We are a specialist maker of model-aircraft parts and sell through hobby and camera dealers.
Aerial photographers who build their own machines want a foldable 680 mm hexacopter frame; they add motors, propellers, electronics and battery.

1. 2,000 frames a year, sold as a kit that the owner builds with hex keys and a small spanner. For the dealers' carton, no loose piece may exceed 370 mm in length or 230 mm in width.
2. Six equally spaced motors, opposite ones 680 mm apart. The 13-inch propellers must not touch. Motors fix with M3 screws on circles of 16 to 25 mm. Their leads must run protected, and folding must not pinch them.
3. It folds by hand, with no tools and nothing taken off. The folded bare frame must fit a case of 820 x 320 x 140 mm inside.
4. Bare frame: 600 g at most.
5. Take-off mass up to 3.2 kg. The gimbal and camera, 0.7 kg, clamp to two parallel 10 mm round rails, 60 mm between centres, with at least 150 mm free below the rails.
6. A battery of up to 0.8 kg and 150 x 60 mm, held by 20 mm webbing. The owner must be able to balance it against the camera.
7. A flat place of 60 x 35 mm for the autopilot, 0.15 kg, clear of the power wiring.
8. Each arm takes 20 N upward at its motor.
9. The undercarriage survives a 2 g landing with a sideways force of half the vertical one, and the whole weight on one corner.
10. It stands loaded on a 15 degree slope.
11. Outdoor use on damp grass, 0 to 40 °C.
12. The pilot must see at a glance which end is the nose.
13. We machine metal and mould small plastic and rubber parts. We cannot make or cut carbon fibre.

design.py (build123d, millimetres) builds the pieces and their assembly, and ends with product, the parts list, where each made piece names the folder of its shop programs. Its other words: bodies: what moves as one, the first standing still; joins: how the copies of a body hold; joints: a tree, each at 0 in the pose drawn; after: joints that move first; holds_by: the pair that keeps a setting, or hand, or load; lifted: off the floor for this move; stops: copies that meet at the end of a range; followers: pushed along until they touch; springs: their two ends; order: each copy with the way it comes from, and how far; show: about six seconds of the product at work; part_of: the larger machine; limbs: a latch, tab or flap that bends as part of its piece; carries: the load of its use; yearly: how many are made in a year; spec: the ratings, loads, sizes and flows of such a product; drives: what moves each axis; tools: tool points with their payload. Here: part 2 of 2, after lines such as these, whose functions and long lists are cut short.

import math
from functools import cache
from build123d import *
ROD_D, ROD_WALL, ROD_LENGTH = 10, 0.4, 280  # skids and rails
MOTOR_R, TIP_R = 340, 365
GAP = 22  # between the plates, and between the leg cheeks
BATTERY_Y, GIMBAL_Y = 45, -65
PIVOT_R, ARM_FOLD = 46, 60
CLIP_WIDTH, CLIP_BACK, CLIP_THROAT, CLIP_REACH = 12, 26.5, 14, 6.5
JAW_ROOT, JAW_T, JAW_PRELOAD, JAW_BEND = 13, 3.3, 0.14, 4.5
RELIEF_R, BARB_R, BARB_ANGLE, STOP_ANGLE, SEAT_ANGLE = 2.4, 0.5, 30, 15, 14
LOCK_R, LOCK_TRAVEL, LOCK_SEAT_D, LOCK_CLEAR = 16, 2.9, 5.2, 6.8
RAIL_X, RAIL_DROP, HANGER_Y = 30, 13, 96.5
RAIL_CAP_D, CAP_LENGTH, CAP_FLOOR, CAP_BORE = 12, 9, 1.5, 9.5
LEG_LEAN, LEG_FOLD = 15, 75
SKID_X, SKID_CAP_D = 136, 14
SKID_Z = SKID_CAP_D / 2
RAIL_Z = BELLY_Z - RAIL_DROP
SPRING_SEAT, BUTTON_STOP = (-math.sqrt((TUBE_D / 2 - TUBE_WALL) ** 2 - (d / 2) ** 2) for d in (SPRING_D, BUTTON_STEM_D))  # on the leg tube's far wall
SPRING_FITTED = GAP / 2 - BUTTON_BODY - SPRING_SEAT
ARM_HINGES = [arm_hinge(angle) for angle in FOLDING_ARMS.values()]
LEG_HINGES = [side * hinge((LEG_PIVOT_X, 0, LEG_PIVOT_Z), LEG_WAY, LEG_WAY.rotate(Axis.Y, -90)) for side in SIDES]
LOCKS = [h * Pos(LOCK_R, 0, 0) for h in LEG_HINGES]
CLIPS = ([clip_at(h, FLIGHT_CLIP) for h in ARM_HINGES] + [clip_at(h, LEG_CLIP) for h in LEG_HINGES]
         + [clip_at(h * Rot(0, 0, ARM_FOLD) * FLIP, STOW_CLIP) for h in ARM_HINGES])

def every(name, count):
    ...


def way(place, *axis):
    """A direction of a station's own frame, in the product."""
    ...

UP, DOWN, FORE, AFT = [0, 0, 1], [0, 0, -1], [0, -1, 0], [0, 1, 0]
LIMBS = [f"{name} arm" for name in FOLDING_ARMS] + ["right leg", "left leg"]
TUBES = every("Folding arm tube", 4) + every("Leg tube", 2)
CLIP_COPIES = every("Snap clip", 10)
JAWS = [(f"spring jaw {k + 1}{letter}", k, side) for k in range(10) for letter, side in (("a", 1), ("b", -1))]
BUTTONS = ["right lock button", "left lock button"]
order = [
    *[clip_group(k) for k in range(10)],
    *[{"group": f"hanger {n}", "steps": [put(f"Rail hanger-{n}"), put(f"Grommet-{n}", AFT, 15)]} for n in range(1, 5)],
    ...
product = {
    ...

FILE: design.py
    "joints": [
        *[{"name": f"{name} fold", "type": "hinge", "on": "frame", "moves": name, "at": list(h.position), "axis": way(h, 0, 0, 1),
           "range": [0, ARM_FOLD], "holds_by": [f"spring jaw {k + 1}a", TUBES[k]]} for k, (name, h) in enumerate(zip(LIMBS, ARM_HINGES))],
        *[{"name": f"{name} fold", "type": "hinge", "on": "frame", "moves": name, "at": list(h.position), "axis": way(h, 0, 0, 1),
           "range": [0, LEG_FOLD], "after": {BUTTONS[k]: LOCK_TRAVEL}, "holds_by": [f"Lock button-{k + 1}", f"Leg cheek-{2 * k + 1}"], "lifted": True}
          for k, (name, h) in enumerate(zip(LIMBS[4:], LEG_HINGES))],
        *[{"name": name, "type": "slide", "on": LIMBS[4 + k], "moves": name, "at": list(lock.position), "axis": way(lock, 0, 0, -1), "range": [0, LOCK_TRAVEL]}
          for k, (name, lock) in enumerate(zip(BUTTONS, LOCKS))],
    ],
    "springs": [{"copy": f"Lock spring-{k + 1}", "from": [LIMBS[4 + k], list((lock * Pos(0, 0, SPRING_SEAT)).position)],
                 "to": [BUTTONS[k], list((lock * Pos(0, 0, SPRING_SEAT + SPRING_FITTED)).position)]} for k, lock in enumerate(LOCKS)],
    "drives": [],  # sold without motors: every fold is worked by hand
    "stops": [
        *[{"joint": f"{name} fold", "at": 0, "between": [TUBES[k], CLIP_COPIES[k]]} for k, name in enumerate(LIMBS)],
        *[{"joint": f"{LIMBS[k]} fold", "at": ARM_FOLD, "between": [TUBES[k], CLIP_COPIES[k + 6]]} for k in range(4)],
        *[{"joint": f"{LIMBS[k]} fold", "at": LEG_FOLD, "between": [f"Pivot sleeve-{k + 1}", "Lower plate-1"]} for k in (4, 5)],
        *[{"joint": name, "at": 0, "between": [f"Lock button-{k + 1}", f"Leg cheek-{2 * k + 1}"]} for k, name in enumerate(BUTTONS)],
        *[{"joint": name, "at": LOCK_TRAVEL, "between": [f"Lock button-{k + 1}", TUBES[4 + k]]} for k, name in enumerate(BUTTONS)],
    ],
    "limbs": [{"name": name, "of": CLIP_COPIES[k],
               "box": [[RELIEF_R - JAW_ROOT, min(side * GAP / 4, side * GAP), -CLIP_WIDTH], [CLIP_REACH + 1, max(side * GAP / 4, side * GAP), CLIP_WIDTH]],
               "at": list((CLIPS[k] * Pos(RELIEF_R - JAW_ROOT, side * (GAP - JAW_T) / 2, 0)).position), "axis": way(CLIPS[k], 0, 0, side), "range": [0, JAW_BEND]}
              for name, k, side in JAWS],
    "followers": [{"joint": name, "between": [name, TUBES[k % 6]], "toward": -1} for name, k, side in JAWS],
    "order": order,
    "show": [
        {"move": {f"{name} fold": ARM_FOLD for name in LIMBS[:4]}, "seconds": 1.4},
        *[step for angle in (LEG_FOLD, 0) for step in ({"move": {name: LOCK_TRAVEL for name in BUTTONS}, "seconds": 0.25},
                                                      {"move": {f"{name} fold": angle for name in LIMBS[4:]}, "seconds": 1.2},
                                                      {"move": {name: 0 for name in BUTTONS}, "seconds": 0.25})],
        {"move": {f"{name} fold": 0 for name in LIMBS[:4]}, "seconds": 1.4},
    ],
    "tools": [{"on": "Rail-1", "at": [RAIL_X, GIMBAL_Y, RAIL_Z], "payload_kg": 0.7}],
    "carries": [{"on": every("Rail", 2), "newtons": 7}, {"on": ["Battery plate-1"], "newtons": 8}, {"on": ["Deck-1"], "newtons": 1.5}],
    "spec": {"grams": 600, "size": [2 * TIP_R, None, 265],
             "loads": [*[{"on": f"Motor plate-{n}", "newtons": 20, "way": UP} for n in (1, 2)],  # proof load of a fixed and a folding arm
                       {"on": "Skid-1", "newtons": 36, "way": [0.5, 0, 1], "at": [SKID_X, 0, SKID_Z]},  # 3.2 kg set down at 2 g while it drifts sideways
                       {"on": "Skid-1", "newtons": 32, "way": UP, "at": [SKID_X, CAP_LENGTH - ROD_LENGTH / 2, SKID_Z]}]},  # its whole weight on one end of a skid
}
